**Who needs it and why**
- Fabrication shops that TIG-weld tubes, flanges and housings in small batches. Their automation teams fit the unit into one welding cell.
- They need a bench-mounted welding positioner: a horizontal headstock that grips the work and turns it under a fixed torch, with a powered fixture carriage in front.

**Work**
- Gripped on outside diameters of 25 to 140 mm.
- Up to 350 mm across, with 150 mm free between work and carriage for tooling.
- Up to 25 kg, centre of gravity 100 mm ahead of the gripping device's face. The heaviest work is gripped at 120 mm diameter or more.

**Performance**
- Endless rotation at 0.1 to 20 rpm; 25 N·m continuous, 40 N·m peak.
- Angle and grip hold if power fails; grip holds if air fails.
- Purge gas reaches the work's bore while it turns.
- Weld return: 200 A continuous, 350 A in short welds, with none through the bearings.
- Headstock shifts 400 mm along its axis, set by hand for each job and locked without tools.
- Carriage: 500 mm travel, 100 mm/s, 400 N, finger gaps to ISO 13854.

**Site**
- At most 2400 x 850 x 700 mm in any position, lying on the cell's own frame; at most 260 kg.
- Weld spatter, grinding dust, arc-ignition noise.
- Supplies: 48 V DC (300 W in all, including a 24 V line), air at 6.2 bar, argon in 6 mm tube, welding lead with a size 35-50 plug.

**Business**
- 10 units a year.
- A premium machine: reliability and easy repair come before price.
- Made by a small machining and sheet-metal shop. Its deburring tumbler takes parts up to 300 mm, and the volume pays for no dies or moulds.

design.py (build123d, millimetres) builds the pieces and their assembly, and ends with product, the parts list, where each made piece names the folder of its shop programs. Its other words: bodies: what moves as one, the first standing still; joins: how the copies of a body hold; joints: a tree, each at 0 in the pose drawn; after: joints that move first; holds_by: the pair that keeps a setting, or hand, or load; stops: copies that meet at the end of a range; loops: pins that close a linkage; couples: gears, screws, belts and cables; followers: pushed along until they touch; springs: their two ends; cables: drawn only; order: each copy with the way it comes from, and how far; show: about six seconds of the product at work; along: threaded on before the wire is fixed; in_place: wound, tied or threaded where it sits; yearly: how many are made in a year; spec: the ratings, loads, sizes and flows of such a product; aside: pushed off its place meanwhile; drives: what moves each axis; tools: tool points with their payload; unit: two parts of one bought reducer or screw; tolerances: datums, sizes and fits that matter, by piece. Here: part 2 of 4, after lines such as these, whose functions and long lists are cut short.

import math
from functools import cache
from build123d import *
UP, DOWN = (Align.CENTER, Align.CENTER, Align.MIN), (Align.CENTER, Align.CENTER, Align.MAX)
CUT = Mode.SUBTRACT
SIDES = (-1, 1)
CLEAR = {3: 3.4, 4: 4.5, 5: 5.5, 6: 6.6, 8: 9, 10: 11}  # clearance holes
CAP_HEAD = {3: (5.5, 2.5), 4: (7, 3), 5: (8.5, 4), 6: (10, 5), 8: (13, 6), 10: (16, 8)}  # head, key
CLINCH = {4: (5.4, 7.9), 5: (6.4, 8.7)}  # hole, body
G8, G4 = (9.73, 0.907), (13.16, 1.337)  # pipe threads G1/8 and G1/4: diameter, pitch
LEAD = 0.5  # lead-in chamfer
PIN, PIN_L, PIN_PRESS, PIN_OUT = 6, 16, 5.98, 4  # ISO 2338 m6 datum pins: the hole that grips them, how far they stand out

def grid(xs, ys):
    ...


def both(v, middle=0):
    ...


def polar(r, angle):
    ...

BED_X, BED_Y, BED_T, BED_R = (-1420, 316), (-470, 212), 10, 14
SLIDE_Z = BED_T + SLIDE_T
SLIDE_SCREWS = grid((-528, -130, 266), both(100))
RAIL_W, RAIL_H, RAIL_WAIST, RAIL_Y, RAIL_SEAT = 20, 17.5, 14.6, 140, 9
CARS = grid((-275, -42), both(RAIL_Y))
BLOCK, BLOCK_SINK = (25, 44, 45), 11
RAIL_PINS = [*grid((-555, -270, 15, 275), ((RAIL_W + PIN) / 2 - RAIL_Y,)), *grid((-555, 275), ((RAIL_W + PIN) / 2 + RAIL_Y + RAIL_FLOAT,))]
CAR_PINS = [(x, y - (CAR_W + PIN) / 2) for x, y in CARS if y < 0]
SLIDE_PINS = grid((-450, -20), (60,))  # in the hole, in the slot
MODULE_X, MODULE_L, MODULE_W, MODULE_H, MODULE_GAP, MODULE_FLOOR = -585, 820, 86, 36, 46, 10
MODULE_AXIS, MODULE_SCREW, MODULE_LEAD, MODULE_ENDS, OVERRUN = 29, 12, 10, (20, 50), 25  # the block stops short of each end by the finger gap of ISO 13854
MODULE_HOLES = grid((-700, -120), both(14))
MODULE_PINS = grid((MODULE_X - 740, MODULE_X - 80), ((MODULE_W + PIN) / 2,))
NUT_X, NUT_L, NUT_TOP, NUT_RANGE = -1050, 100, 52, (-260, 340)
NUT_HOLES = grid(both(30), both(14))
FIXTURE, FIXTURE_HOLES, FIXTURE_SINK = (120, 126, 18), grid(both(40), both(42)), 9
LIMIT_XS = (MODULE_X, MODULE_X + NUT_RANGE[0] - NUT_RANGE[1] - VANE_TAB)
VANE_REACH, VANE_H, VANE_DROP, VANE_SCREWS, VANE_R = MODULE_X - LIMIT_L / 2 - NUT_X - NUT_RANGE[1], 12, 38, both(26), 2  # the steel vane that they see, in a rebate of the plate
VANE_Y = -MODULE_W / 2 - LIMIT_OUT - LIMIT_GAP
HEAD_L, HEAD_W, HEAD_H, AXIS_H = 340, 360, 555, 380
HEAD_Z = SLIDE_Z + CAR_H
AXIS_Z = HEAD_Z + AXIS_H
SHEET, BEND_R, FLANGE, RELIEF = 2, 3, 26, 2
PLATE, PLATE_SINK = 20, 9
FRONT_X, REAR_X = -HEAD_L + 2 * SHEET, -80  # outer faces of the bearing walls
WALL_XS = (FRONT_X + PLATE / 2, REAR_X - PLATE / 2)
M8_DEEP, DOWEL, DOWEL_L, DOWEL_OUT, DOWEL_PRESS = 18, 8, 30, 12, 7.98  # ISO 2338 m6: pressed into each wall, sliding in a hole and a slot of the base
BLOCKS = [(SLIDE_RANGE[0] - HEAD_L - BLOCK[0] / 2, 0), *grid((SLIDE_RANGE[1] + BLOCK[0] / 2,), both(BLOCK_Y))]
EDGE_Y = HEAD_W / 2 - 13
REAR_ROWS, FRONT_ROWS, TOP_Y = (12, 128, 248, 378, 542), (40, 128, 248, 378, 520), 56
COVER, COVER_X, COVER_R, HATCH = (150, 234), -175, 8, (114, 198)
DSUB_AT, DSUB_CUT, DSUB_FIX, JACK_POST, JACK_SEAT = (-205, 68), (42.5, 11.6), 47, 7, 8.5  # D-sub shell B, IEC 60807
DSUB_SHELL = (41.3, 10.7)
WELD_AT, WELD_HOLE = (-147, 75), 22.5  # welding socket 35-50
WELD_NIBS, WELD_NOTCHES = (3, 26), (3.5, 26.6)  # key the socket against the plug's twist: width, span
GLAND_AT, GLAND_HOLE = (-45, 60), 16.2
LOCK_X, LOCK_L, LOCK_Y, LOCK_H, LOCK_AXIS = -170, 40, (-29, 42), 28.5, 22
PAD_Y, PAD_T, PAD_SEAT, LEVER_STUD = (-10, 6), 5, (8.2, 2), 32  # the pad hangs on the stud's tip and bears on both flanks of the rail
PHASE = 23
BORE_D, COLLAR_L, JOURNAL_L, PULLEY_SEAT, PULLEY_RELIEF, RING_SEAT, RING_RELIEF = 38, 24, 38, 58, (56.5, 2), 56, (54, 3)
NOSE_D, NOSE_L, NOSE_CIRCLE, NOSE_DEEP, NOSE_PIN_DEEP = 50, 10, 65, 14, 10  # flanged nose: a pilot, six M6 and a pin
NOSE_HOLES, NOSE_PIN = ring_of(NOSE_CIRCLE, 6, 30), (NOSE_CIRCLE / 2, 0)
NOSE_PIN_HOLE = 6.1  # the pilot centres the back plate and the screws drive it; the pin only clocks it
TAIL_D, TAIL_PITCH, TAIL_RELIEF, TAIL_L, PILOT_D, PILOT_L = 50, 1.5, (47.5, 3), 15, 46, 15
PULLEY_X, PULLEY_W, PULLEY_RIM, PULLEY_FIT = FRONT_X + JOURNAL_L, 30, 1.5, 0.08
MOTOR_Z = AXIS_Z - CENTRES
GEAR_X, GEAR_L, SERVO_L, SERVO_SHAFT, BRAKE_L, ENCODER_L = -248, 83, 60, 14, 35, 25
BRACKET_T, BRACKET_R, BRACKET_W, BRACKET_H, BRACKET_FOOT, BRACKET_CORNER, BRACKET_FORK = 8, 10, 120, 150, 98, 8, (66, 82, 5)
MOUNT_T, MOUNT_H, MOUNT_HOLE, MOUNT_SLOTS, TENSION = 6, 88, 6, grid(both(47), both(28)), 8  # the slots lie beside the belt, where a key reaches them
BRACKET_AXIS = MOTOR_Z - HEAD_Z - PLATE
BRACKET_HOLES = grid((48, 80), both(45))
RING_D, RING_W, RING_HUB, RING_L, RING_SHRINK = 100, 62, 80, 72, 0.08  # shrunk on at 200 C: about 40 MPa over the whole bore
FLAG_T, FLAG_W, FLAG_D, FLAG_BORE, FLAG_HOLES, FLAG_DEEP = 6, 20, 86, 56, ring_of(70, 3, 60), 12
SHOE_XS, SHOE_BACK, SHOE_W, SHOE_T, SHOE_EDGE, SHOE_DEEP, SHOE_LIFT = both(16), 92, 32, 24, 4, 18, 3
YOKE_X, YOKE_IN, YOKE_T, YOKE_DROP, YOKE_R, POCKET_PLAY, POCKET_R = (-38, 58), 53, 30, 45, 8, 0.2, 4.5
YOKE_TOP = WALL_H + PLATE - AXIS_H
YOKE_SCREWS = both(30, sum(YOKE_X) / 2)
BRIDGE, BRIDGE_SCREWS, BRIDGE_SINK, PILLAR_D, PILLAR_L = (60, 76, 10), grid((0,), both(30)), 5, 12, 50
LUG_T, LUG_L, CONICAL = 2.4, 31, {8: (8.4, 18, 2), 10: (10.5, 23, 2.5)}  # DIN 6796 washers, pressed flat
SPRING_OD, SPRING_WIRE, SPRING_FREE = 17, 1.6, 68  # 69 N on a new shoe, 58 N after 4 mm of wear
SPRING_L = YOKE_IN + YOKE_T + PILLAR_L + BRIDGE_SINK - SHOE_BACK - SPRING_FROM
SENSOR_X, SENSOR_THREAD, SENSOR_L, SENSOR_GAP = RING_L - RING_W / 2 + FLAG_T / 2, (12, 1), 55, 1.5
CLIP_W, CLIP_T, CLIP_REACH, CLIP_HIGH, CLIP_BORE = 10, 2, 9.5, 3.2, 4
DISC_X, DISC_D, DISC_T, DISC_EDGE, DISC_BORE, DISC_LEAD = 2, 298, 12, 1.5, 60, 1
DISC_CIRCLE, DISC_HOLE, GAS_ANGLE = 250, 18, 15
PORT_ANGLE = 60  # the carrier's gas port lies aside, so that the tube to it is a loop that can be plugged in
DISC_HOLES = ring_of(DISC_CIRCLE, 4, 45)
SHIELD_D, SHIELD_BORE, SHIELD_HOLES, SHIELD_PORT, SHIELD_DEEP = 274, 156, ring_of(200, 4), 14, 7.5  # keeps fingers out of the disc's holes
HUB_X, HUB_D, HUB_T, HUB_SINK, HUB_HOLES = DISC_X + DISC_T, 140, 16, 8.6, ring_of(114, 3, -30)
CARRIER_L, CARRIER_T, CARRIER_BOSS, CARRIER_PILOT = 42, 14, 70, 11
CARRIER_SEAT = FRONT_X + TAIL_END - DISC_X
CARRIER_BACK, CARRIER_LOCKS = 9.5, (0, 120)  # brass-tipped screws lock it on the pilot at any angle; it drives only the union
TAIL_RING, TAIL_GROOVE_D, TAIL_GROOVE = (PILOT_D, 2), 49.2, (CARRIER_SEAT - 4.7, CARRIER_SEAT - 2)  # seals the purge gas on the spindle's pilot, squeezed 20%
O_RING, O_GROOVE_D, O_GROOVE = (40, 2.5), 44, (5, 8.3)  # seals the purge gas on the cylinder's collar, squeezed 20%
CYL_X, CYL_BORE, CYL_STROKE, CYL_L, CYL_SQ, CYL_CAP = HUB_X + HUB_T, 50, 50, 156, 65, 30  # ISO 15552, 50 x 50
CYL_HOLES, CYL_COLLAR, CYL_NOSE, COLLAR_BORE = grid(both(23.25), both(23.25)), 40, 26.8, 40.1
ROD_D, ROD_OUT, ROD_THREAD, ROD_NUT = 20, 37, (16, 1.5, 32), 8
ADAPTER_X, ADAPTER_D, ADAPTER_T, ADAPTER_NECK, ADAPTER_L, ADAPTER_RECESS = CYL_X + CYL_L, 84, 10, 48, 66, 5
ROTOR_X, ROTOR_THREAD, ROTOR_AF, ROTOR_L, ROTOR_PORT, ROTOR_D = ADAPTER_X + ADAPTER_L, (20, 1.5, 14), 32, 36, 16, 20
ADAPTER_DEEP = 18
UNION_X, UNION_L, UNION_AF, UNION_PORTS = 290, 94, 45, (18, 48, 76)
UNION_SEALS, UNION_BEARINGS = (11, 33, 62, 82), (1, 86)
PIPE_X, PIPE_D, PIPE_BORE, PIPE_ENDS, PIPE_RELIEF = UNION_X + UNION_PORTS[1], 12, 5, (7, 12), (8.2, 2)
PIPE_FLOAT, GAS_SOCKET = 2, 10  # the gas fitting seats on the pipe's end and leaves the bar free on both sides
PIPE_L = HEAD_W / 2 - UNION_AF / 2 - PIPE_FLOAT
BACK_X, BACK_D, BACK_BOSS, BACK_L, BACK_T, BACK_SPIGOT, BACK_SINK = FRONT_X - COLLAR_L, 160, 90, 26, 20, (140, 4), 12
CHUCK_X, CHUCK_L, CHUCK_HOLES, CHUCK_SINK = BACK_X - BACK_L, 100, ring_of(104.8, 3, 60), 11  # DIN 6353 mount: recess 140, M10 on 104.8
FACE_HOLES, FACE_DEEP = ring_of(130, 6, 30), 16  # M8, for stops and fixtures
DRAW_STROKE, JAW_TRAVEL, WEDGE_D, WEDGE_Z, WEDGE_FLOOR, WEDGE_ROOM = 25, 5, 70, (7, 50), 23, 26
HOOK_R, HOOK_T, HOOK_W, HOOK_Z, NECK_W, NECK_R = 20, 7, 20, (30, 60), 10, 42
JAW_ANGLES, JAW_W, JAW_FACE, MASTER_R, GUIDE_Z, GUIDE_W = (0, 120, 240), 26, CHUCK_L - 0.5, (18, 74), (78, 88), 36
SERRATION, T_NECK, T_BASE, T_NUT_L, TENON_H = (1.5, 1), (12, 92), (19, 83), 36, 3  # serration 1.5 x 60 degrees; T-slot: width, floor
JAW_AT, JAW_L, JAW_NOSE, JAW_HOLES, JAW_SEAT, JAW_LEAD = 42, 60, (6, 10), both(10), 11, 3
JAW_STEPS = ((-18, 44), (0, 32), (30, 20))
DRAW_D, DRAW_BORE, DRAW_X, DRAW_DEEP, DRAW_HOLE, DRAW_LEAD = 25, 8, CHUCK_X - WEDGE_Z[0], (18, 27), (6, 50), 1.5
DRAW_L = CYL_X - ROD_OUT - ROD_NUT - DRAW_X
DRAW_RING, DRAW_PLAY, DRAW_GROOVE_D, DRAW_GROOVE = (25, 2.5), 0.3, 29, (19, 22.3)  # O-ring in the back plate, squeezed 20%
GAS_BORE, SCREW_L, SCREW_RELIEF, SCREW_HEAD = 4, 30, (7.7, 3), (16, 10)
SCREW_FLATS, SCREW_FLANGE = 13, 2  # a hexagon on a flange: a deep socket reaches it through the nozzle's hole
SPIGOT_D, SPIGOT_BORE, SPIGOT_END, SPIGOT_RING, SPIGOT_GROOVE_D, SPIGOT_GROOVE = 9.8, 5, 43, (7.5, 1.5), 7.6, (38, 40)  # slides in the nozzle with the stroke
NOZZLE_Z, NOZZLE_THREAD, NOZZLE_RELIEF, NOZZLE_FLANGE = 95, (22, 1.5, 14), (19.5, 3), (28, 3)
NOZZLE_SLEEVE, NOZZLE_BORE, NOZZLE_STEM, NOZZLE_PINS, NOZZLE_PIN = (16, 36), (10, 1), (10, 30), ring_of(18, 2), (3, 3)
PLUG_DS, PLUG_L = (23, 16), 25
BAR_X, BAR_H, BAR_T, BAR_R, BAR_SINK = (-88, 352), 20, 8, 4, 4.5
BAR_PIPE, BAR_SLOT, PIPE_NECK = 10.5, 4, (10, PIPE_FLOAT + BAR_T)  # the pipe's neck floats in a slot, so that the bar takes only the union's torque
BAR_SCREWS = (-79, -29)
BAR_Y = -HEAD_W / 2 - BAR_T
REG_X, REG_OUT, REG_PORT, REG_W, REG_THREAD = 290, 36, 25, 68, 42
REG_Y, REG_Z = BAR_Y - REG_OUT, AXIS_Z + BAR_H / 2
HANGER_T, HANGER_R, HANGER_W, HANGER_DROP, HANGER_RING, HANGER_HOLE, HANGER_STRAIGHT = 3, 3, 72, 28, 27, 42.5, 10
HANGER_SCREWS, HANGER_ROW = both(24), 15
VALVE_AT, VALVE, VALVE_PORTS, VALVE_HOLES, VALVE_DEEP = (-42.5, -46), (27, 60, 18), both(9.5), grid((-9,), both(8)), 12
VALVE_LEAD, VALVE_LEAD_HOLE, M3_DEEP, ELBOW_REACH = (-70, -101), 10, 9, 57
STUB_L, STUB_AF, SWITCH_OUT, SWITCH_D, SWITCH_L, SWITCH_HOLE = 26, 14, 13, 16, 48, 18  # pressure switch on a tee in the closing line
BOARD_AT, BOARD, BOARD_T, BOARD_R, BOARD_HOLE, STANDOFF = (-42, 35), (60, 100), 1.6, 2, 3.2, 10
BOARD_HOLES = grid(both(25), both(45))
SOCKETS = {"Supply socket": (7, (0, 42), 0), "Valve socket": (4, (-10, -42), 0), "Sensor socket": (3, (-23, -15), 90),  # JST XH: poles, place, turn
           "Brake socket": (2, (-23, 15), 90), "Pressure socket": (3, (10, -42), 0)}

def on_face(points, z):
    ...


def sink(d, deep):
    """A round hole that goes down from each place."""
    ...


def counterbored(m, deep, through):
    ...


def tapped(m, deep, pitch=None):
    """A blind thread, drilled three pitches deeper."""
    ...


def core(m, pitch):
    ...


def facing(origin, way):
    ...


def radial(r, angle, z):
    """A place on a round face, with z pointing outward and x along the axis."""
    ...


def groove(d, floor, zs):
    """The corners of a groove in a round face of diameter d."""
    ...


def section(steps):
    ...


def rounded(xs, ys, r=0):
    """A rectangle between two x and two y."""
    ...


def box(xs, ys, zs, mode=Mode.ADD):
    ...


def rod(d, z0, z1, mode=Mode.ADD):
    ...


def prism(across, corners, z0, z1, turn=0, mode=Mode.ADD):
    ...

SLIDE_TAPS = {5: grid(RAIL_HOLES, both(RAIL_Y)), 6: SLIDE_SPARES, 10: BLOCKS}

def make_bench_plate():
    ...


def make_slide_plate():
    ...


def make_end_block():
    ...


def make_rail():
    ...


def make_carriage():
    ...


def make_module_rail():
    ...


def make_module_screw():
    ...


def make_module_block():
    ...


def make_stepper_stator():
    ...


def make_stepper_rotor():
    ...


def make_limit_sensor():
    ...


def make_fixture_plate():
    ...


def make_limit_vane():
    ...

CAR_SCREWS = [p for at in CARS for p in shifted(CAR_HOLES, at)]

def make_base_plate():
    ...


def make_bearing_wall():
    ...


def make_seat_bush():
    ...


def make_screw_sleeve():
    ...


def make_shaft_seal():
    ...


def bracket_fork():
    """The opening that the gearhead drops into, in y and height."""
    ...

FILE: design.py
BRACKET_TAPS = [facing((0, y, BRACKET_AXIS + z), (-1, 0, 0)) for y, z in MOUNT_SLOTS]


def angle_section(long, high, t, r):
    """A bent angle with its heel at the origin."""
    with BuildSketch() as shape:
        add(rounded((0, 2 * long), (0, 2 * high), r + t))
        add(rounded((t, 2 * long), (t, 2 * high), r), mode=CUT)
        add(rounded((0, long), (0, high)), mode=Mode.INTERSECT)
    return shape.sketch


def make_motor_bracket():
    with BuildPart() as bracket:
        extrude(Plane.XZ * angle_section(BRACKET_FOOT, BRACKET_H, BRACKET_T, BRACKET_R), amount=BRACKET_W / 2, both=True)
        fillet([*bracket.edges().filter_by(Axis.X).group_by(Axis.Z)[-1], *bracket.edges().filter_by(Axis.Z).group_by(Axis.X)[-1]], BRACKET_CORNER)
        extrude(Plane.YZ * bracket_fork(), amount=BRACKET_T, dir=(1, 0, 0), mode=CUT)
        with Locations(*BRACKET_TAPS):
            sink(6, BRACKET_T)
        with on_face(BRACKET_HOLES, BRACKET_T):
            sink(CLEAR[8], BRACKET_T)
    return bracket.part


# Weld return

RING = [(RING_SEAT, 0, LEAD), (RING_D, 0, 1), (RING_D, RING_W, 1), (RING_HUB, RING_W), (RING_HUB, RING_L, LEAD), (RING_SEAT, RING_L, LEAD)]


def make_ground_ring():
    with BuildPart() as ring:
        revolve(section(RING), Axis.Z)
        with on_face(FLAG_HOLES, RING_L):
            tapped(4, FLAG_DEEP)
    return ring.part


def make_home_flag():
    with BuildPart() as flag:
        with BuildSketch():
            add(rounded((0, RING_D), both(FLAG_W / 2)))
            Circle(RING_D / 2, mode=Mode.INTERSECT)
            Circle(FLAG_D / 2)
            Circle(FLAG_BORE / 2, mode=CUT)
            with Locations(*FLAG_HOLES):
                Circle(CLEAR[4] / 2, mode=CUT)
        extrude(amount=FLAG_T)
    return flag.part


def shoe_outline():
    with BuildSketch() as shape:
        add(rounded((0, SHOE_BACK), both(SHOE_W / 2)))
        Circle(RING_D / 2, mode=CUT)
    return shape.sketch


def make_shoe():
    with BuildPart() as shoe:
        Box(SHOE_BACK, SHOE_W, SHOE_T, align=(Align.MIN, Align.CENTER, Align.CENTER))
        chamfer(shoe.edges().filter_by(Axis.X), SHOE_EDGE)
        Cylinder(RING_D / 2, SHOE_T, mode=CUT)
        with Locations(radial(SHOE_BACK, 0, 0)):
            tapped(8, SHOE_DEEP)
    return shoe.part


def make_shoe_spring():
    with BuildPart() as spring:
        rod(SPRING_OD, 0, SPRING_L)
        rod(SPRING_OD - 2 * SPRING_WIRE, 0, SPRING_L, CUT)
    return spring.part


def yoke_outline():
    """z points to the access cover, and the spindle lies behind y = 0."""
    with BuildSketch() as shape:
        add(rounded(YOKE_X, (-YOKE_DROP, YOKE_TOP)))
        fillet(shape.vertices().group_by(Axis.Y)[0], YOKE_R)
        with Locations(*grid(SHOE_XS, (0,))):
            RectangleRounded(SHOE_T + POCKET_PLAY, SHOE_W + POCKET_PLAY, POCKET_R, mode=CUT)
    return shape.sketch


YOKE_TAPS = [facing((x, YOKE_TOP, YOKE_T / 2), (0, 1, 0)) for x in YOKE_SCREWS]


def make_shoe_yoke():
    with BuildPart() as yoke:
        extrude(yoke_outline(), amount=YOKE_T)
        for m, places in ((SENSOR_THREAD[0], [(SENSOR_X, 0)]), (6, BRIDGE_SCREWS)):
            with on_face(places, YOKE_T):
                sink(m, YOKE_T)
        with Locations(*YOKE_TAPS):
            tapped(8, M8_DEEP + 5)
    return yoke.part


def make_spring_bridge():
    with BuildPart() as bridge:
        Box(*BRIDGE, align=UP)
        with on_face(grid(SHOE_XS, (0,)), BRIDGE[2]):
            sink(SPRING_OD + 1, BRIDGE_SINK)
        with on_face(BRIDGE_SCREWS, BRIDGE[2]):
            sink(CLEAR[6], BRIDGE[2])
    return bridge.part


def make_lead_clip():
    with BuildPart() as clip:
        with BuildSketch(Plane.XZ):
            add(rounded((-CLIP_W / 2, CLIP_REACH), (0, CLIP_T)))
            with Locations((CLIP_REACH, CLIP_HIGH)):
                Circle(CLIP_HIGH)
                Circle(CLIP_BORE / 2, mode=CUT)
        extrude(amount=CLIP_W / 2, both=True)
        rod(CLEAR[4], 0, CLIP_T, CUT)
    return clip.part


def make_cable_lug(hole):
    with BuildPart() as lug:
        extrude(rounded((-hole + 0.4, 16), both(hole - 0.4), 3), amount=LUG_T)
        with Locations(facing((14, 0, 5.3), (1, 0, 0))):
            Cylinder(5.3, LUG_L - 14, align=UP)
            with Locations((0, 0, 2)):
                Cylinder(4.1, LUG_L, align=UP, mode=CUT)
        rod(hole, 0, LUG_T, CUT)
    return lug.part


def make_home_sensor():
    with BuildPart() as sensor:
        rod(SENSOR_THREAD[0], 0, SENSOR_L)
    return sensor.part


# Rear end

CARRIER = [(TAIL_D, -CARRIER_L), (CARRIER_BOSS, -CARRIER_L, 1), (CARRIER_BOSS, -CARRIER_T), (HUB_D, -CARRIER_T, LEAD), (HUB_D, 0, LEAD),
           (DISC_BORE - 0.04, 0), (DISC_BORE - 0.04, CARRIER_PILOT, 1), (COLLAR_BORE, CARRIER_PILOT, LEAD),
           (COLLAR_BORE, O_GROOVE[1]), (O_GROOVE_D, O_GROOVE[1]), (O_GROOVE_D, O_GROOVE[0]), (COLLAR_BORE, O_GROOVE[0]), (COLLAR_BORE, CARRIER_SEAT),
           (PILOT_D, CARRIER_SEAT), *groove(PILOT_D, TAIL_GROOVE_D, TAIL_GROOVE[::-1]), (PILOT_D, CARRIER_SEAT - PILOT_L + 1),
           (TAIL_D + 0.5, CARRIER_SEAT - PILOT_L + 1), (TAIL_D + 0.5, CARRIER_SEAT - PILOT_L - 3), (TAIL_D, CARRIER_SEAT - PILOT_L - 3)]
CARRIER_SET, CARRIER_PORT = CARRIER_SEAT - CARRIER_BACK, (8, 5)  # set screw; gas port: thread depth, drill


def make_disc_carrier():
    with BuildPart() as carrier:
        revolve(section(CARRIER), Axis.Z)
        with on_face(HUB_HOLES, 0):
            sink(6, CARRIER_T)
        with Locations(*[radial(CARRIER_BOSS / 2, a, CARRIER_SET) for a in CARRIER_LOCKS]):
            sink(6, CARRIER_BOSS / 2)
        with Locations(radial(HUB_D / 2, PORT_ANGLE, -CARRIER_T / 2)):
            sink(6, CARRIER_PORT[0])
            sink(CARRIER_PORT[1], HUB_D / 2)
    return carrier.part


def make_o_ring(bore, cord):
    with BuildPart() as seal:
        Torus((bore + cord) / 2, cord / 2)
    return seal.part


DISC = [(DISC_BORE, 0, DISC_LEAD), (DISC_D, 0, LEAD), (DISC_D, DISC_T, DISC_EDGE), (DISC_BORE, DISC_T, LEAD)]
DISC_PORT = polar(DISC_CIRCLE / 2, GAS_ANGLE)


def make_disc():
    with BuildPart() as disc:
        revolve(section(DISC), Axis.Z)
        for d, places in ((DISC_HOLE, DISC_HOLES), (CLEAR[6], HUB_HOLES), (6, [DISC_PORT])):
            with on_face(places, DISC_T):
                sink(d, DISC_T)
        with Locations(*[facing((x, y, 0), (0, 0, -1)) for x, y in SHIELD_HOLES]):
            tapped(4, SHIELD_DEEP)
    return disc.part


def make_disc_shield():
    with BuildPart() as shield:
        with BuildSketch():
            Circle(SHIELD_D / 2)
            Circle(SHIELD_BORE / 2, mode=CUT)
            with Locations(DISC_PORT):
                Circle(SHIELD_PORT / 2, mode=CUT)
            with Locations(*SHIELD_HOLES):
                Circle(CLEAR[4] / 2, mode=CUT)
        extrude(amount=SHEET)
    return shield.part


HUB = [(COLLAR_BORE, 0, LEAD), (HUB_D, 0, LEAD), (HUB_D, HUB_T, 1), (COLLAR_BORE, HUB_T, 1)]


def make_hub():
    with BuildPart() as hub:
        revolve(section(HUB), Axis.Z)
        with on_face(HUB_HOLES, HUB_T):
            sink(CLEAR[6], HUB_T)
        with Locations(*[facing((x, y, 0), (0, 0, -1)) for x, y in CYL_HOLES]):
            counterbored(8, HUB_SINK, HUB_T)
    return hub.part


CYL_PORTS = (CYL_CAP / 2, CYL_L - CYL_CAP / 2)


def make_cylinder_caps():
    with BuildPart() as caps:
        for face, way in ((0, 1), (CYL_L, -1)):
            with BuildSketch(Plane.XY.offset(face + way * CYL_CAP)):
                RectangleRounded(CYL_SQ, CYL_SQ, 5)
            extrude(amount=-way * 10)
            with BuildSketch(Plane.XY.offset(face)):
                Circle(28)
                with GridLocations(CYL_SQ - 21, CYL_SQ - 21, 2, 2):
                    RectangleRounded(21, 21, 5)
                add(rounded((-CYL_SQ / 2, 0), both(14)))  # port boss
            extrude(amount=way * CYL_CAP)
        with on_face(CYL_HOLES, CYL_L / 2):
            Cylinder(3, CYL_L - 2 * CYL_CAP)  # tie rods
        rod(CYL_COLLAR, -CYL_NOSE, 0)
        rod(CYL_COLLAR, CYL_L, CYL_L + 4)
        rod(ROD_D + 0.1, -CYL_NOSE, CYL_CAP, CUT)
        for z in (CYL_CAP, CYL_L - CYL_CAP):  # cushion rooms
            rod(30, *both(CYL_CAP / 2 + 3, z), CUT)
        for z in (0, CYL_L):
            with on_face(CYL_HOLES, z):
                Cylinder(4, 32, mode=CUT)
        with Locations(*[radial(CYL_SQ / 2, 180, z) for z in CYL_PORTS]):
            sink(G4[0], 10)
            sink(5, 20)
    return caps.part


def make_cylinder_barrel():
    with BuildPart() as barrel:
        rod(CYL_BORE + 5, CYL_CAP, CYL_L - CYL_CAP)
        rod(CYL_BORE, CYL_CAP, CYL_L - CYL_CAP, CUT)
    return barrel.part


def make_piston_rod():
    tip, low, high, d = -ROD_OUT - ROD_THREAD[2], CYL_CAP + CYL_STROKE + 0.1, CYL_L - CYL_CAP - 0.1, CYL_BORE - 0.1
    with BuildPart() as piston:
        revolve(section([(0, tip), (ROD_THREAD[0], tip, 1), (ROD_THREAD[0], -ROD_OUT), (ROD_D, -ROD_OUT), (ROD_D, low), (d, low, 1), (d, high, 1), (0, high)]), Axis.Z)
    return piston.part


ADAPTER_BORE = core(*ROTOR_THREAD[:2])
ADAPTER = [(COLLAR_BORE, 0, LEAD), (ADAPTER_D, 0, LEAD), (ADAPTER_D, ADAPTER_T, LEAD), (ADAPTER_NECK, ADAPTER_T), (ADAPTER_NECK, ADAPTER_L, 1),
           (ROTOR_THREAD[0], ADAPTER_L), (ROTOR_THREAD[0], ADAPTER_L - ADAPTER_DEEP), (ADAPTER_BORE, ADAPTER_L - ADAPTER_DEEP), (ADAPTER_BORE, ADAPTER_RECESS), (COLLAR_BORE, ADAPTER_RECESS)]


def make_union_adapter():
    with BuildPart() as adapter:
        revolve(section(ADAPTER), Axis.Z)
        with on_face(CYL_HOLES, ADAPTER_T):
            sink(CLEAR[8], ADAPTER_T)
    return adapter.part


ROTOR_WAYS = ((180, G8[0]), (0, 6), (270, G8[0]))  # each passage's outlet: angle, thread


def make_union_rotor():
    start = UNION_X - ROTOR_X
    with BuildPart() as rotor:
        prism(ROTOR_AF, 8, 0, ROTOR_L, 22.5)
        rod(ROTOR_THREAD[0], -ROTOR_THREAD[2], 0)
        rod(ROTOR_D, ROTOR_L, start + UNION_L + 2)
        rod(ROTOR_D + 4, start + UNION_L - 1, start + UNION_L + 1)  # retaining collar
        for (angle, thread), z in zip(ROTOR_WAYS, UNION_PORTS):
            with Locations(radial(ROTOR_AF / 2, angle, ROTOR_PORT)):
                sink(thread, 7)
                sink(3.5, 12)
            with Locations(radial(ROTOR_D / 2, angle, start + z)):
                sink(3.5, 6)
            with Locations((*polar(5, angle), start + z + 3)):
                sink(4, start + z + 6 - ROTOR_PORT)
    return rotor.part


def make_union_body():
    with BuildPart() as body:
        Box(UNION_AF, UNION_AF, UNION_L, align=UP)
        chamfer(body.edges().filter_by(Axis.Z), 8)
        for z in both(3.5, UNION_PORTS[1] + 1):  # seams between its sections
            prism(UNION_AF * 1.2, 8, z, z + 0.4, 22.5, CUT)
            prism(UNION_AF - 1, 8, z, z + 0.4, 22.5)
        rod(ROTOR_D + 0.2, 0, UNION_L, CUT)
        for z0, z1 in ((0, UNION_BEARINGS[0] + 7), (UNION_BEARINGS[1], UNION_L)):
            rod(32, z0, z1, CUT)
        for z in UNION_SEALS:
            rod(ROTOR_D + 4, *both(1.6, z), CUT)
        for z in UNION_PORTS:
            rod(ROTOR_D + 4, *both(2.5, z), CUT)
            with Locations(radial(UNION_AF / 2, 90, z)):
                sink(G8[0], 8)
                sink(5, UNION_AF / 2)
    return body.part


def make_union_bearing():
    with BuildPart() as bearing:
        revolve(section([(ROTOR_D + 0.04, 0), (32, 0, 0.3), (32, 7, 0.3), (ROTOR_D + 0.04, 7)]), Axis.Z)
    return bearing.part


def make_union_seal():
    with BuildPart() as seal:
        Torus(ROTOR_D / 2 + 1, 1.2)
    return seal.part


def studded(d, long, neck, thread, ends, relief, bore=0):
    """A round bar from z = 0 with a threaded stud at each end, and a plain neck before the second."""
    top = long + neck[1]
    low, high = -ends[0], top + ends[1]
    return [(bore, low), (thread, low, 0.8), (thread, -relief[1]), (relief[0], -relief[1]), (relief[0], 0), (d, 0, 0.3),
            (d, long, 0.3), (neck[0], long), (neck[0], top), (relief[0], top), (relief[0], top + relief[1]), (thread, top + relief[1]), (thread, high, 0.8), (bore, high)]


PIPE = studded(PIPE_D, PIPE_L, PIPE_NECK, G8[0], PIPE_ENDS, PIPE_RELIEF, PIPE_BORE)


def make_gas_pipe():
    with BuildPart() as pipe:
        revolve(section(PIPE), Axis.Z)
    return pipe.part


# Chuck. z runs toward the work.

BACK_END = BACK_L + BACK_SPIGOT[1]
SEAL_BORE = DRAW_D + DRAW_PLAY
BACK_PLATE = [(NOSE_D, 0, 1), (BACK_BOSS, 0, 1), (BACK_BOSS, BACK_L - BACK_T), (BACK_D, BACK_L - BACK_T, 1), (BACK_D, BACK_L, LEAD), (BACK_SPIGOT[0] - 0.03, BACK_L),
              (BACK_SPIGOT[0] - 0.03, BACK_END, 1), (SEAL_BORE, BACK_END), *groove(SEAL_BORE, DRAW_GROOVE_D, DRAW_GROOVE[::-1]), (SEAL_BORE, NOSE_L + 1, 1), (NOSE_D, NOSE_L + 1)]


def make_back_plate():
    with BuildPart() as plate:
        revolve(section(BACK_PLATE), Axis.Z)
        with on_face(CHUCK_HOLES, BACK_END):
            sink(10, BACK_T + BACK_SPIGOT[1])
        with on_face(NOSE_HOLES, BACK_END):
            counterbored(6, BACK_SINK, BACK_END)
        with Locations(facing((*NOSE_PIN, 0), (0, 0, -1))):
            sink(NOSE_PIN_HOLE, NOSE_PIN_DEEP)
    return plate.part


WEDGE_STOP = WEDGE_Z[1] + DRAW_STROKE


def hook_r(z):
    return HOOK_R + (WEDGE_Z[1] - z) * JAW_TRAVEL / DRAW_STROKE


def slope(zs, inner, outer):
    """A strip that leans with the wedge, between two heights and two distances from the hook's middle."""
    with BuildSketch(Plane.XZ) as strip:
        Polygon(*[(hook_r(z) + r, z) for z, r in ((zs[0], inner), (zs[0], outer), (zs[1], outer), (zs[1], inner))], align=None)
    return strip.sketch


def serration(middle, count):
    """Teeth that point down from z = 0."""
    pitch, deep = SERRATION
    half = deep * math.tan(math.radians(30))
    with BuildSketch(Plane.XZ) as teeth:
        with Locations((middle, 0)), GridLocations(pitch, 0, count, 1):
            Polygon((-half, 0), (0, -deep), (half, 0), align=None)
    return teeth.sketch


def make_chuck_body():
    inner = MASTER_R[0] - 1
    with BuildPart() as body:
        revolve(section([(BACK_SPIGOT[0], 0, LEAD), (BACK_D, 0, 1), (BACK_D, CHUCK_L, 2), (NOZZLE_FLANGE[0] + 1, CHUCK_L), (NOZZLE_FLANGE[0] + 1, NOZZLE_Z), (NOZZLE_THREAD[0], NOZZLE_Z),
                         (NOZZLE_THREAD[0], WEDGE_STOP), (WEDGE_D + 0.1, WEDGE_STOP), (WEDGE_D + 0.1, BACK_SPIGOT[1] + 1), (BACK_SPIGOT[0], BACK_SPIGOT[1] + 1)]), Axis.Z)
        with PolarLocations(0, 3):
            box((inner, NECK_R + JAW_TRAVEL + 1), both(NECK_W / 2 + 0.2), (HOOK_Z[0] - 1, GUIDE_Z[0]), CUT)
            box((inner, BACK_D / 2), both(GUIDE_W / 2 + 0.05), (GUIDE_Z[0] - 0.05, GUIDE_Z[1] + 0.05), CUT)
            box((inner, BACK_D / 2), both(JAW_W / 2 + 0.05), (GUIDE_Z[1], CHUCK_L), CUT)
            box((0, inner), both(JAW_W / 2 + 0.05), (NOZZLE_Z + NOZZLE_FLANGE[1], CHUCK_L), CUT)
        with on_face(CHUCK_HOLES, CHUCK_L):
            counterbored(10, CHUCK_SINK, CHUCK_L)
        with on_face(FACE_HOLES, CHUCK_L):
            sink(8, FACE_DEEP)
    return body.part


def make_chuck_wedge():
    with BuildPart() as wedge:
        rod(WEDGE_D, *WEDGE_Z)
        rod(CLEAR[10], *WEDGE_Z, CUT)
        rod(WEDGE_ROOM, WEDGE_FLOOR, WEDGE_Z[1], CUT)
        for angle in JAW_ANGLES:  # slanted T-slots
            extrude(Rot(0, 0, angle) * slope(WEDGE_Z, *both(HOOK_T / 2 + 0.03)), amount=HOOK_W / 2 + 0.1, both=True, mode=CUT)
            extrude(Rot(0, 0, angle) * slope(WEDGE_Z, 0, WEDGE_D), amount=NECK_W / 2 + 0.1, both=True, mode=CUT)
    return wedge.part


def make_master_jaw():
    with BuildPart() as jaw:
        extrude(slope((HOOK_Z[0], GUIDE_Z[0]), HOOK_T / 2, NECK_R), amount=NECK_W / 2, both=True)
        box((NECK_R, BACK_D), both(NECK_W), (0, GUIDE_Z[0]), CUT)
        extrude(slope(HOOK_Z, *both(HOOK_T / 2)), amount=HOOK_W / 2, both=True)
        box(MASTER_R, both(GUIDE_W / 2), GUIDE_Z)
        box(MASTER_R, both(JAW_W / 2), (GUIDE_Z[1], JAW_FACE))
        box(MASTER_R, both(T_NECK[0] / 2), (T_NECK[1], JAW_FACE), CUT)
        box(MASTER_R, both(T_BASE[0] / 2), (T_BASE[1], T_NECK[1]), CUT)
        extrude(Pos(0, 0, JAW_FACE) * serration(JAW_AT, 43), amount=JAW_W, both=True, mode=CUT)
    return jaw.part


T_NUT_Z = (T_BASE[1] + 1.5, JAW_FACE + TENON_H - 0.5)


def make_jaw_nut():
    with BuildPart() as nut:
        box(both(T_NUT_L / 2), both(T_BASE[0] / 2 - 0.25), (T_NUT_Z[0], T_NECK[1]))
        box(both(T_NUT_L / 2), both(T_NECK[0] / 2 - 0.02), T_NUT_Z)
        with on_face(grid(JAW_HOLES, (0,)), T_NUT_Z[1]):
            sink(8, JAW_FACE)
    return nut.part


def make_top_jaw():
    nose, high = -JAW_L / 2, JAW_STEPS[0][1]
    half = [(JAW_L / 2, JAW_W / 2), (nose + JAW_NOSE[0], JAW_W / 2), (nose, JAW_W / 2 - JAW_NOSE[1])]
    with BuildPart() as jaw:
        for end, top in JAW_STEPS:
            box((nose, end), both(JAW_W / 2), (0, top))
        chamfer(jaw.edges().filter_by(Axis.Y).group_by(Axis.Z)[-1], JAW_LEAD)
        extrude(serration(0, 39), amount=JAW_W / 2, both=True)
        with BuildSketch(Plane.XY.offset(-SERRATION[1])):
            Polygon(*half, *[(x, -y) for x, y in half[::-1]], align=None)
        extrude(amount=2 * high, mode=Mode.INTERSECT)
        box(both(JAW_L), both(T_NECK[0] / 2), both(TENON_H), CUT)
        teeth = [*grid((nose,), range(8, high - 4, 4)), *[(end, top - drop) for end, top in JAW_STEPS[:2] for drop in (5, 9)]]
        with Locations(*[Pos(x, 0, z) * Rot(0, 45, 0) for x, z in teeth]):  # grooves between the gripping teeth
            Box(1.4, JAW_W, 1.4, mode=CUT)
        with on_face(grid(JAW_HOLES, (0,)), high):
            counterbored(8, high - JAW_SEAT, high)
    return jaw.part


DRAW_SCREW = [(GAS_BORE, -SCREW_L), (10, -SCREW_L, 1), *groove(10, SCREW_RELIEF[0], (-SCREW_RELIEF[1], 0))[:3], (SCREW_HEAD[0], 0, 0.3), (*SCREW_HEAD, LEAD), (SPIGOT_D, SCREW_HEAD[1]),
              *groove(SPIGOT_D, SPIGOT_GROOVE_D, SPIGOT_GROOVE), (SPIGOT_D, SPIGOT_END, LEAD), (SPIGOT_BORE, SPIGOT_END), (SPIGOT_BORE, SCREW_HEAD[1] / 2), (GAS_BORE, SCREW_HEAD[1] / 2 - 0.2)]


def make_draw_screw():
    with BuildPart() as screw:
        revolve(section(DRAW_SCREW), Axis.Z)
        with PolarLocations(0, 6):
            box((SCREW_FLATS / 2, SCREW_HEAD[0]), both(SCREW_HEAD[0] / 2), (SCREW_FLANGE, SCREW_HEAD[1]), CUT)
    return screw.part


NOZZLE = [(NOZZLE_BORE[0], -NOZZLE_SLEEVE[1], 1), (NOZZLE_SLEEVE[0], -NOZZLE_SLEEVE[1], LEAD), (NOZZLE_SLEEVE[0], -NOZZLE_THREAD[2]), (NOZZLE_THREAD[0], -NOZZLE_THREAD[2], 1),
          *groove(NOZZLE_THREAD[0], NOZZLE_RELIEF[0], (-NOZZLE_RELIEF[1], 0))[:3], (NOZZLE_FLANGE[0], 0, 0.3), (*NOZZLE_FLANGE, 0.3), (NOZZLE_STEM[0], NOZZLE_FLANGE[1]), (*NOZZLE_STEM, 1),
          (GAS_BORE, NOZZLE_STEM[1]), (GAS_BORE, 0), (NOZZLE_BORE[0], -NOZZLE_BORE[1])]


def make_purge_nozzle():
    with BuildPart() as nozzle:
        revolve(section(NOZZLE), Axis.Z)
        with on_face(NOZZLE_PINS, NOZZLE_FLANGE[1]):  # for a pin spanner
            sink(*NOZZLE_PIN)
    return nozzle.part


def make_purge_plug():
    with BuildPart() as plug:
        Cone(PLUG_DS[0] / 2, PLUG_DS[1] / 2, PLUG_L, align=UP)
        rod(NOZZLE_STEM[0] - 0.5, 0, PLUG_L, CUT)
    return plug.part


DRAWBAR = [(DRAW_BORE, 0), (DRAW_D, 0, DRAW_LEAD), (DRAW_D, DRAW_L, LEAD), (DRAW_BORE, DRAW_L)]


def make_drawbar():
    with BuildPart() as bar:
        revolve(section(DRAWBAR), Axis.Z)
        with Locations(facing((0, 0, 0), (0, 0, -1))):
            tapped(10, DRAW_DEEP[0])
        with Locations((0, 0, DRAW_L)):
            tapped(ROD_THREAD[0], DRAW_DEEP[1], ROD_THREAD[1])
        with Locations(radial(DRAW_D / 2, 0, DRAW_L - DRAW_HOLE[1])):
            sink(DRAW_HOLE[0], DRAW_D)  # lets the gas in, and takes a tommy bar
    return bar.part


# Torque bar and air

BAR_TAPS = [(REG_X + x, BAR_H / 2 - HANGER_ROW) for x in HANGER_SCREWS]


def pipe_slot():
    with BuildSketch() as slot:
        with Locations((PIPE_X, 0)):
            SlotCenterToCenter(BAR_SLOT, BAR_PIPE)
    return slot.sketch


def make_torque_bar():
    with BuildPart() as bar:
        extrude(rounded(BAR_X, both(BAR_H / 2), BAR_R), amount=BAR_T)
        with on_face(grid(BAR_SCREWS, (0,)), BAR_T):
            counterbored(5, BAR_SINK, BAR_T)
        with on_face(BAR_TAPS, BAR_T):
            sink(5, BAR_T)
        extrude(pipe_slot(), amount=BAR_T, mode=CUT)
    return bar.part

def hanger_shelf():
    """The level leg of the regulator's bracket, from the bend outward."""
    with BuildSketch() as shelf:
        add(rounded(both(HANGER_W / 2), (-HANGER_STRAIGHT, -HANGER_R - HANGER_T)))
        slant = Vector(HANGER_W / 2, REG_OUT - HANGER_STRAIGHT)
        x, y = polar(HANGER_RING, math.degrees(math.atan2(slant.Y, slant.X) - math.acos(HANGER_RING / slant.length)))
        Polygon((HANGER_W / 2, -HANGER_STRAIGHT), (-HANGER_W / 2, -HANGER_STRAIGHT), (-x, y - REG_OUT), (x, y - REG_OUT), align=None)
        with Locations((0, -REG_OUT)):
            Circle(HANGER_RING)
            Circle(HANGER_HOLE / 2, mode=CUT)
    return shelf.sketch


def make_regulator_bracket():
    with BuildPart() as bracket:
        heel = Plane((0, 0, 0), x_dir=(0, -1, 0), z_dir=(1, 0, 0)) * angle_section(HANGER_STRAIGHT, HANGER_DROP, HANGER_T, HANGER_R)
        extrude(heel, amount=HANGER_W / 2, both=True)
        extrude(hanger_shelf(), amount=HANGER_T, dir=(0, 0, -1))
        with Locations(*[facing((x, 0, -HANGER_ROW), (0, 1, 0)) for x in HANGER_SCREWS]):
            sink(CLEAR[5], HANGER_T)
    return bracket.part


SWITCH_PORT, PILOT_REACH = radial(STUB_AF / 2 + 2, 0, SWITCH_OUT), 20


def make_regulator():
    with BuildPart() as regulator:
        revolve(section([(0, -61), (39, -61, 1.5), (41.5, -27), (34, -27), (34, -15), (REG_THREAD, -15), (REG_THREAD, 0), (46, 0), (46, 14), (44, 15),
                         (44, 49, 2), (39, 49), (36, 62, 1), (30, 62), (30, 61.4), (0, 61.4)]), Axis.Z)
        with PolarLocations(19.6, 32):  # ribs of the valve cap
            box(both(1.6), both(0.8), (51, 62), CUT)
        with PolarLocations(20.5, 10):  # flutes of the knob
            box(both(2), both(2), (-61, -34), CUT)
        extrude(Plane.YZ * rounded(both(18), both(16, REG_PORT), 4), amount=REG_W / 2, both=True)
        for side in SIDES:
            box((side * (REG_W / 2 - 4), side * REG_W / 2), both(22), both(17, REG_PORT))
        box(both(7.5), both(23), (10, REG_PORT))
        with Locations(facing((0, 0, REG_PORT), (0, 1, 0))):
            Cylinder(7.5, 48)
        with Locations(*[radial(REG_W / 2, a, REG_PORT) for a in (0, 180)]):
            sink(G4[0], 10)
        rod(16, REG_PORT - 8, REG_PORT + 8, CUT)
        with Locations(radial(0, 0, REG_PORT)):
            Cylinder(3, REG_W, mode=CUT)
        with Locations(*[radial(24, a, REG_PORT) for a in (90, 270)]):
            sink(G8[0], 8)
    return regulator.part


def make_regulator_nut():
    with BuildPart() as nut:
        rod(48, 0, 11)
        rod(REG_THREAD, 0, 11, CUT)
        with PolarLocations(24, 24):
            box(both(1), both(1.2), (2, 11), CUT)
    return nut.part


def make_gauge():
    with BuildPart() as gauge:
        revolve(section([(0, -7), (G8[0], -7), (G8[0], 0), (12, 0), (12, 22), (53, 22, 3), (53, 38), (55, 38), (55, 46, 1), (50, 46), (50, 45), (0, 45)]), Axis.Z)
        prism(14, 4, 10, 22, 45)
    return gauge.part


def make_fitting(tube, thread, long, across, high):
    """A straight push-in fitting without its collar; z = 0 is its seat."""
    with BuildPart() as fitting:
        prism(across, 6, 0, 0.35 * high)
        rod(tube + 5.5, 0, high)
        rod(thread, -long, 0)
        rod(min(tube - 1.5, thread - 3), -long, high, CUT)
        rod(tube + 0.2, 3, high, CUT)
    return fitting.part


def make_collar(tube, high):
    with BuildPart() as collar:
        revolve(section([(tube + 0.2, high), (tube + 5.5, high), (tube + 5.5, high + 2.5, 0.6), (tube + 0.2, high + 2.5)]), Axis.Z)
    return collar.part


def make_elbow(tube, thread, long, across, high, reach):
    """A push-in elbow; the tube goes in from +x."""
    d = tube + 6
    with BuildPart() as elbow:
        prism(across, 6, 0, 4)
        rod(thread, -long, 0)
        rod(d - 2, 0, high + d / 2 - 1)
        with Locations(facing((0, 0, high), (1, 0, 0))):
            Cylinder(d / 2, reach, align=UP)
            with Locations((0, 0, reach)):
                sink(tube + 0.2, reach - 5)
                sink(tube - 1.5, reach)
        rod(min(tube - 1, thread - 3), -long, high + 1, CUT)
    return elbow.part


def make_piloted_elbow(tube, thread, long, across, high, reach, pilot_high, way):
    """An elbow with a second mouth, for a 4 mm pilot tube that comes from the angle way."""
    with BuildPart() as elbow:
        add(make_elbow(tube, thread, long, across, high, reach))
        if pilot_high > high:
            rod(across + 2, high + tube, pilot_high + 6)  # the check's pilot piston
        with Locations(radial(PILOT_REACH, way, pilot_high)):
            Cylinder(4.8, PILOT_REACH - 4, align=DOWN)
            sink(4.2, 11)
            sink(2.5, PILOT_REACH)
    return elbow.part


def make_valve_stub():
    with BuildPart() as stub:
        prism(STUB_AF, 6, 0, STUB_L)
        rod(G8[0], -6, 0)
        rod(5, -6, STUB_L, CUT)
        rod(G8[0], STUB_L - 7, STUB_L, CUT)
    return stub.part


def make_switch_tee():
    with BuildPart() as tee:
        box((-STUB_AF / 2, STUB_AF / 2 + 2), both(STUB_AF / 2), (0, STUB_L))
        rod(G8[0], -6, 0)
        rod(5, -6, STUB_L, CUT)
        rod(G8[0], STUB_L - 7, STUB_L, CUT)
        with Locations(SWITCH_PORT):
            sink(G8[0], 7)
    return tee.part


def make_pressure_switch():
    with BuildPart() as switch:
        rod(G8[0], -6, 0)
        prism(STUB_AF, 6, 0, 8)
        rod(SWITCH_D, 8, SWITCH_L)
        rod(3, -6, 6, CUT)
    return switch.part


def make_gas_fitting():
    with BuildPart() as fitting:
        revolve(section([(G8[0], 0), (15, 0), (15, 11), (13.5, 12), (13.5, 22, 0.6), (6.2, 22), (6.2, GAS_SOCKET), (G8[0], GAS_SOCKET)]), Axis.Z)
    return fitting.part


def make_tee():
    with BuildPart() as tee:
        revolve(section([(0, -24), (14.5, -24, 1), (14.5, -9), (12, -7), (12, 7), (14.5, 9), (14.5, 24, 1), (0, 24)]), Axis.Z)
        with Locations(radial(0, 0, 0)):
            Cylinder(5.8, 10, align=UP)
            with Locations((0, 0, 9)):
                Cylinder(7, 12, align=UP)
                Cylinder(4.5, 13, align=UP)
            with Locations((0, 0, 22)):  # release collar
                Cylinder(6.5, 1.5, align=UP)
            Cylinder(3.1, 24, align=UP, mode=CUT)
        rod(8.2, -24, 24, CUT)
    return tee.part


def make_coupling():
    with BuildPart() as coupling:
        revolve(section([(6.2, -24), (13.5, -24, 1), (13.5, 2), (11, 3), (11, 12), (14, 12), (14, 24, 1), (6.2, 24)]), Axis.Z)
        prism(14, 6, -4, 2)
        prism(13, 6, 6, 12)
        rod(6.2, -24, 24, CUT)
    return coupling.part


def make_valve():
    wide, long, thick = VALVE
    with BuildPart() as valve:
        Box(wide, long, thick, align=DOWN)
        box(both(wide / 2 - 0.5), (-long / 2 - 38, long / 2 + 6), (0.5 - thick, -0.5))  # both pilots with their coils, and the end cover
        for y in both(16):  # silencers
            with Locations(facing((-wide / 2, y, -thick / 2), (-1, 0, 0))):
                Cylinder(5.5, 6, align=UP)
        with Locations(*[facing((wide / 2, y, -thick / 2), (1, 0, 0)) for y in VALVE_PORTS], facing((-wide / 2, 0, -thick / 2), (-1, 0, 0))):
            sink(G8[0], 8)
            sink(5, wide / 2)
        with Locations(facing((0, 0, -thick / 2), (0, 1, 0))):
            Cylinder(4, long - 10, mode=CUT)
        with on_face(VALVE_HOLES, 0):
            sink(4, VALVE_DEEP)
    return valve.part


# Electrics

def make_junction_board():
    with BuildPart() as board:
        with BuildSketch():
            RectangleRounded(*BOARD, BOARD_R)
            with Locations(*BOARD_HOLES):
                Circle(BOARD_HOLE / 2, mode=CUT)
        extrude(amount=BOARD_T)
    return board.part


def make_board_socket(poles):
    with BuildPart() as socket:
        Box(2.5 * poles + 2.4, 5.75, 7, align=UP)
        Box(2.5 * poles + 0.8, 4.1, 10, align=UP)  # its plug
    return socket.part


def make_standoff():
    with BuildPart() as standoff:
        prism(5.5, 6, 0, STANDOFF)
        rod(3, -6, 0)
        rod(3, STANDOFF - 7, STANDOFF, CUT)
    return standoff.part


def make_servo_socket():
    with BuildPart() as socket:
        extrude(rounded(both(26.5), both(6.25), 1), amount=1)
        extrude(rounded(both(DSUB_SHELL[0] / 2), both(DSUB_SHELL[1] / 2), 2), amount=-10)
        extrude(rounded(both(19.2), both(4), 2), amount=7)
        with on_face(grid(both(DSUB_FIX / 2), (0,)), 0):
            Cylinder(1.5, 7, align=DOWN)
            Cylinder(2.6, JACK_POST, align=UP)  # jack posts
        with on_face(grid(both(DSUB_FIX / 2), (0,)), JACK_POST):
            sink(3, JACK_POST - 1)
    return socket.part


def make_servo_plug():
    half = [(27, 1), (27, JACK_SEAT), (20, JACK_SEAT), (20, 24), (19, 26), (19, 38)]
    with BuildPart() as plug:
        with BuildSketch(Plane.XZ):
            Polygon(*half, *[(-x, z) for x, z in half[::-1]], align=None)
        extrude(amount=8, both=True)
        extrude(rounded(both(19.2), both(4), 2), amount=7, mode=CUT)
        for d, z0, z1 in ((5.6, 0, JACK_POST), (CLEAR[3], JACK_POST, JACK_SEAT)):
            with on_face(grid(both(DSUB_FIX / 2), (0,)), z1):
                sink(d, z1 - z0)
        revolve(section([(7.2, 38), (13, 38), (13, 50, 1), (10, 50), (9, 64), (7.2, 64)]), Axis.Z)  # cable gland
    return plug.part


WELD_BACK = 32


def make_weld_socket():
    with BuildPart() as socket:
        revolve(section([(13, 14), (29, 14, 2), (29, 0), (22, 0), (22, -16), (19, -16), (19, -WELD_BACK), (10, -WELD_BACK), (10, 14 - WELD_BACK), (0, 14 - WELD_BACK), (0, -10), (13, -10)]), Axis.Z)
        for side in SIDES:
            box(both(WELD_NIBS[0] / 2), (side * 10, side * WELD_NIBS[1] / 2), (0.2 - SHEET, 0))
    return socket.part


def make_weld_plug():
    with BuildPart() as plug:
        revolve(section([(0, -9), (13, -9), (13, 14), (27, 14, 1), (27, 30), (25, 32), (23, 78), (26, 81), (26, 88), (20, 94), (18, 112, 1), (12.2, 112), (12.2, 95), (0, 95)]), Axis.Z)
        with PolarLocations(12.5, 8):  # grip flutes
            box(both(2), both(2), (34, 76), CUT)
    return plug.part


def make_gland():
    with BuildPart() as gland:
        revolve(section([(6.2, -8), (16, -8), (16, 0), (15, 0), (15, 6), (21, 6), (21, 20), (15, 25), (6.2, 25)]), Axis.Z)
        prism(19, 6, 0, 3.5)
        rod(6.2, 0, 3.5, CUT)
    return gland.part


# Standard fasteners

@cache
def make_cap_screw(m, long):
    head, key = CAP_HEAD[m]
    with BuildPart() as screw:
        revolve(section([(0, -long), (m, -long, 0.4), (m, 0), (head, 0), (head, m, 0.1 * m), (0, m)]), Axis.Z)
        prism(key, 6, 0.45 * m, m, mode=CUT)
    return screw.part


@cache
def make_button_screw(long):
    with BuildPart() as screw:
        with BuildSketch(Plane.XZ):
            with BuildLine():
                Polyline((1.6, 2.2), (0, 2.2), (0, -long), (2, -long), (2, 0), (3.8, 0), (3.8, 0.35))
                RadiusArc((3.8, 0.35), (1.6, 2.2), -4)
            make_face()
        revolve(axis=Axis.Z)
        prism(2.5, 6, 0.8, 2.2, mode=CUT)
    return screw.part


@cache
def make_set_screw(m, long):
    with BuildPart() as screw:
        revolve(section([(0, -long), (m, -long, 0.6), (m, 0), (0, 0)]), Axis.Z)
        prism(m / 2, 6, -m / 2, 0, mode=CUT)
    return screw.part


def make_tipped_screw(long):
    with BuildPart() as screw:
        revolve(section([(0, 0), (2.9, 0), (2.9, 1.4), (6, 1.4, 0.6), (6, long), (0, long)]), Axis.Z)
        prism(3, 6, long - 3.5, long, mode=CUT)
    return screw.part


@cache
def make_nut(m, across, high):
    with BuildPart() as nut:
        prism(across, 6, 0, high)
        rod(m, 0, high, CUT)
    return nut.part


@cache
def make_washer(bore, d, thick):
    with BuildPart() as washer:
        rod(d, 0, thick)
        rod(bore, 0, thick, CUT)
    return washer.part


@cache
def make_clinch_nut(m):
    with BuildPart() as nut:
        rod(CLINCH[m][1], 0, 2)
        rod(CLINCH[m][0], -0.9, 0)
        rod(m, -0.9, 2, CUT)
    return nut.part


@cache
def make_dowel(d, long):
    with BuildPart() as dowel:
        revolve(section([(0, 0), (d, 0, d / 10), (d, long, d / 10), (0, long)]), Axis.Z)
    return dowel.part


# Places

X, Y, Z = (1, 0, 0), (0, 1, 0), (0, 0, 1)
BACK, NEAR, BELOW = (-1, 0, 0), (0, -1, 0), (0, 0, -1)
FLIP = Rot(180, 0, 0)
BASE_TOP, PLATE_TOP, SIDE_Y = HEAD_Z + PLATE, HEAD_Z + HEAD_H - SHEET, HEAD_W / 2


def on_axis(x, z=AXIS_Z):
    """On a shaft's axis: z toward the rear, x upward."""
    return Plane((x, 0, z), x_dir=Z, z_dir=X).location


def turned(x):
    return on_axis(x) * Rot(0, 0, PHASE)


def on_side(x, high, out=0):
    """On the near face of the hood, z outward."""
    return Plane((x, -SIDE_Y - out, HEAD_Z + high), x_dir=X, z_dir=NEAR).location


def on_end(x, z, way):
    return Plane((x, 0, z), x_dir=(0, way, 0), z_dir=(way, 0, 0)).location


def spots(points, z, base=Location()):
    return [base * Pos(x, y, z) for x, y in points]


SEATS = (on_axis(FRONT_X) * FLIP, on_axis(REAR_X))
CHUCK = turned(CHUCK_X) * FLIP
JAWS = [CHUCK * Rot(0, 0, a) for a in JAW_ANGLES]
SHOES = [on_axis(COVER_X + x) * Rot(0, 0, 90) for x in SHOE_XS]
SHOE_BACKS = [place * radial(SHOE_BACK, 0, 0) for place in SHOES]
YOKE = Plane((COVER_X, -YOKE_IN, AXIS_Z), x_dir=X, z_dir=NEAR).location
BRIDGE_TOP = YOKE_T + PILLAR_L + BRIDGE[2]
GEAR, MOUNT, SMALL_PULLEY = on_axis(GEAR_X, MOTOR_Z), on_end(GEAR_X, MOTOR_Z, -1), on_axis(PULLEY_X, MOTOR_Z)
MODULE_AT = Pos(MODULE_X, 0, BED_T)
MODULE_SHAFT = on_axis(MODULE_X, BED_T + MODULE_AXIS)
LOCK_AT = (LOCK_X, RAIL_Y + RAIL_W / 2, HEAD_Z - LOCK_AXIS)
PAD = Plane(LOCK_AT, x_dir=X, z_dir=Y).location
LEVER = PAD * Pos(0, 0, PAD_T - PAD_SEAT[1] + LEVER_STUD) * Rot(0, 0, -90)
SENSOR = YOKE * Pos(SENSOR_X, 0, RING_D / 2 + SENSOR_GAP - YOKE_IN)
CLIPS = [Plane((REAR_X - PLATE, -EDGE_Y, HEAD_Z + z), x_dir=Y, z_dir=BACK).location for z in FRONT_ROWS[1:3]]
FIXTURE_AT = Pos(NUT_X, 0, BED_T + NUT_TOP)
VANE = FIXTURE_AT * Plane((0, VANE_Y, 0), x_dir=X, z_dir=NEAR).location
PINS = [*spots(SLIDE_PINS, BED_T - PIN_L / 2), *spots(MODULE_PINS, 0), *spots(RAIL_PINS, SLIDE_Z + PIN_OUT - PIN_L), *spots(CAR_PINS, HEAD_Z - PIN_OUT)]
BACK_PLATE_AT = turned(BACK_X) * FLIP
REGULATOR = Pos(REG_X, REG_Y, REG_Z)
REG_FITTINGS = [REGULATOR * radial(REG_W / 2, a, REG_PORT) for a in (180, 0)]
UNION_FITTINGS = [on_axis(UNION_X) * radial(UNION_AF / 2, 90, z) for z in UNION_PORTS[::2]]
ROTOR_FITTINGS = [on_axis(ROTOR_X) * radial(ROTOR_AF / 2, a, ROTOR_PORT) for a, thread in ROTOR_WAYS]
LOCK_TURN = -25
CYL_ELBOWS = [turned(CYL_X) * radial(CYL_SQ / 2, 180, z) * Rot(0, 0, a) for z, a in zip(CYL_PORTS, (LOCK_TURN, 0))]
GAS_FITTINGS = [turned(DISC_X) * Pos(*DISC_PORT, DISC_T), turned(DISC_X) * radial(HUB_D / 2, PORT_ANGLE, -CARRIER_T / 2), ROTOR_FITTINGS[1]]
GAS_ELBOW = turned(DISC_X) * Pos(*DISC_PORT) * Rot(0, 0, GAS_ANGLE + 90) * FLIP
PIPE_END = facing((PIPE_X, BAR_Y - PIPE_FLOAT, AXIS_Z), NEAR)
VALVE_Z = HEAD_Z - VALVE[2] / 2
STUBS = [Plane((VALVE_AT[0] + VALVE[0] / 2, VALVE_AT[1] + y, VALVE_Z), x_dir=Z, z_dir=X).location for y in VALVE_PORTS]
VALVE_ELBOWS = [place * Pos(0, 0, STUB_L) * Rot(0, 0, a) for place, a in zip(STUBS, (30, 0))]
SWITCH = STUBS[1] * SWITCH_PORT
SUPPLY_ELBOW = Plane((VALVE_AT[0] - VALVE[0] / 2, VALVE_AT[1], VALVE_Z), x_dir=Y, z_dir=BACK).location
TEE = Plane((188, -234, 395), x_dir=(0, -1, 0), z_dir=(1, 0, 3)).location
COUPLING = facing((94, -333, 270), (4, 3, 3))
MARKER = facing((-152, -334, 116), (-1, -4, -1.5))
SERVO_PLUG, WELD_PLUG = on_side(*DSUB_AT), on_side(*WELD_AT)
WELD_LUGS = [WELD_PLUG * Pos(0, 0, -WELD_BACK - k * LUG_T) * Rot(0, 0, a) * FLIP for k, a in enumerate((120, 40))]
SHOE_LUGS = [place * Rot(0, 0, -90) for place in SHOE_BACKS]
GLAND = facing((GLAND_AT[0], SIDE_Y, HEAD_Z + GLAND_AT[1]), Y)
BOARD_Z = BASE_TOP + STANDOFF
SOCKET_AT = [Pos(*BOARD_AT, BOARD_Z + BOARD_T) * Pos(*at) * Rot(0, 0, turn) for poles, at, turn in SOCKETS.values()]
LARGE_FITTING, AIR_FITTING, ROTOR_FITTING, GAS_FITTING = (8, G4[0], 7, 16, 16), (8, G8[0], 6, 14, 16), (6, G8[0], 6, 12, 14), (4, 6, 5, 10, 14)
LONG_ELBOW, SHORT_ELBOW = (8, G8[0], 6, 13, ELBOW_REACH, 20), (8, G8[0], 6, 13, 16, 22)
CYL_ELBOW, SMALL_ELBOW = (6, G4[0], 7, 16, 16, 20), (4, 6, 5, 10, 11, 17)
PILOTS = ((28, -LOCK_TURN), (CYL_ELBOW[4], 180))  # the pilot tube's mouths on lock valve and elbow: height, angle

if __name__ == "__main__":
    wall, block, rail, carriage, seal = make_bearing_wall(), make_end_block(), make_rail(), make_carriage(), make_shaft_seal()
    master_jaw, top_jaw, shoe, spring, bush, sleeve = make_master_jaw(), make_top_jaw(), make_shoe(), make_shoe_spring(), make_seat_bush(), make_screw_sleeve()
    assembly = Compound(children=[
        Location() * make_bench_plate(),  # Bench plate-1
        Pos(0, 0, BED_T) * make_slide_plate(),  # Slide plate-1
        *[p * make_cap_screw(8, 20) for p in spots(SLIDE_SCREWS, SLIDE_Z)],  # Slide screw
        *[p * make_dowel(PIN, PIN_L) for p in PINS],  # Datum pin
        *[Pos(0, y, SLIDE_Z) * rail for y in both(RAIL_Y)],  # Rail
        *[p * make_cap_screw(5, 20) for p in spots(SLIDE_TAPS[5], SLIDE_Z + RAIL_SEAT)],  # Rail screw
        *[p * block for p in spots(BLOCKS, SLIDE_Z)],  # End block
        *[p * make_cap_screw(10, 45) for p in spots(BLOCKS, SLIDE_Z + BLOCK[2] - BLOCK_SINK)],  # Block screw
        MODULE_AT * make_module_rail(),  # Module rail-1
        MODULE_SHAFT * make_module_screw(),  # Module ball screw-1
        Pos(NUT_X, 0, BED_T) * make_module_block(),  # Module block-1
        MODULE_SHAFT * make_stepper_stator(),  # Stepper stator-1
        MODULE_SHAFT * make_stepper_rotor(),  # Stepper rotor-1
        *[Pos(x, -MODULE_W / 2, BED_T) * make_limit_sensor() for x in LIMIT_XS],  # Limit sensor
        *[p * make_cap_screw(6, 12) for p in spots(MODULE_HOLES, MODULE_FLOOR - 6.5, MODULE_AT)],  # Module screw
        FIXTURE_AT * make_fixture_plate(),  # Fixture plate-1
        VANE * make_limit_vane(),  # Limit vane-1
        *[VANE * Pos(x, VANE_H / 2, SHEET) * make_cap_screw(4, 10) for x in VANE_SCREWS],  # Vane screw
        *[p * make_cap_screw(8, 20) for p in spots(NUT_HOLES, NUT_TOP + FIXTURE[2] - FIXTURE_SINK, Pos(NUT_X, 0, BED_T))],  # Fixture screw
        *[p * carriage for p in spots(CARS, SLIDE_Z)],  # Carriage
        *[p * make_cap_screw(5, 16) for p in spots(CAR_SCREWS, BASE_TOP - PLATE_SINK)],  # Carriage screw
        Pos(0, 0, HEAD_Z) * make_base_plate(),  # Base plate-1
        *[on_end(x + PLATE / 2, BASE_TOP, -1) * wall for x in WALL_XS],  # Bearing wall
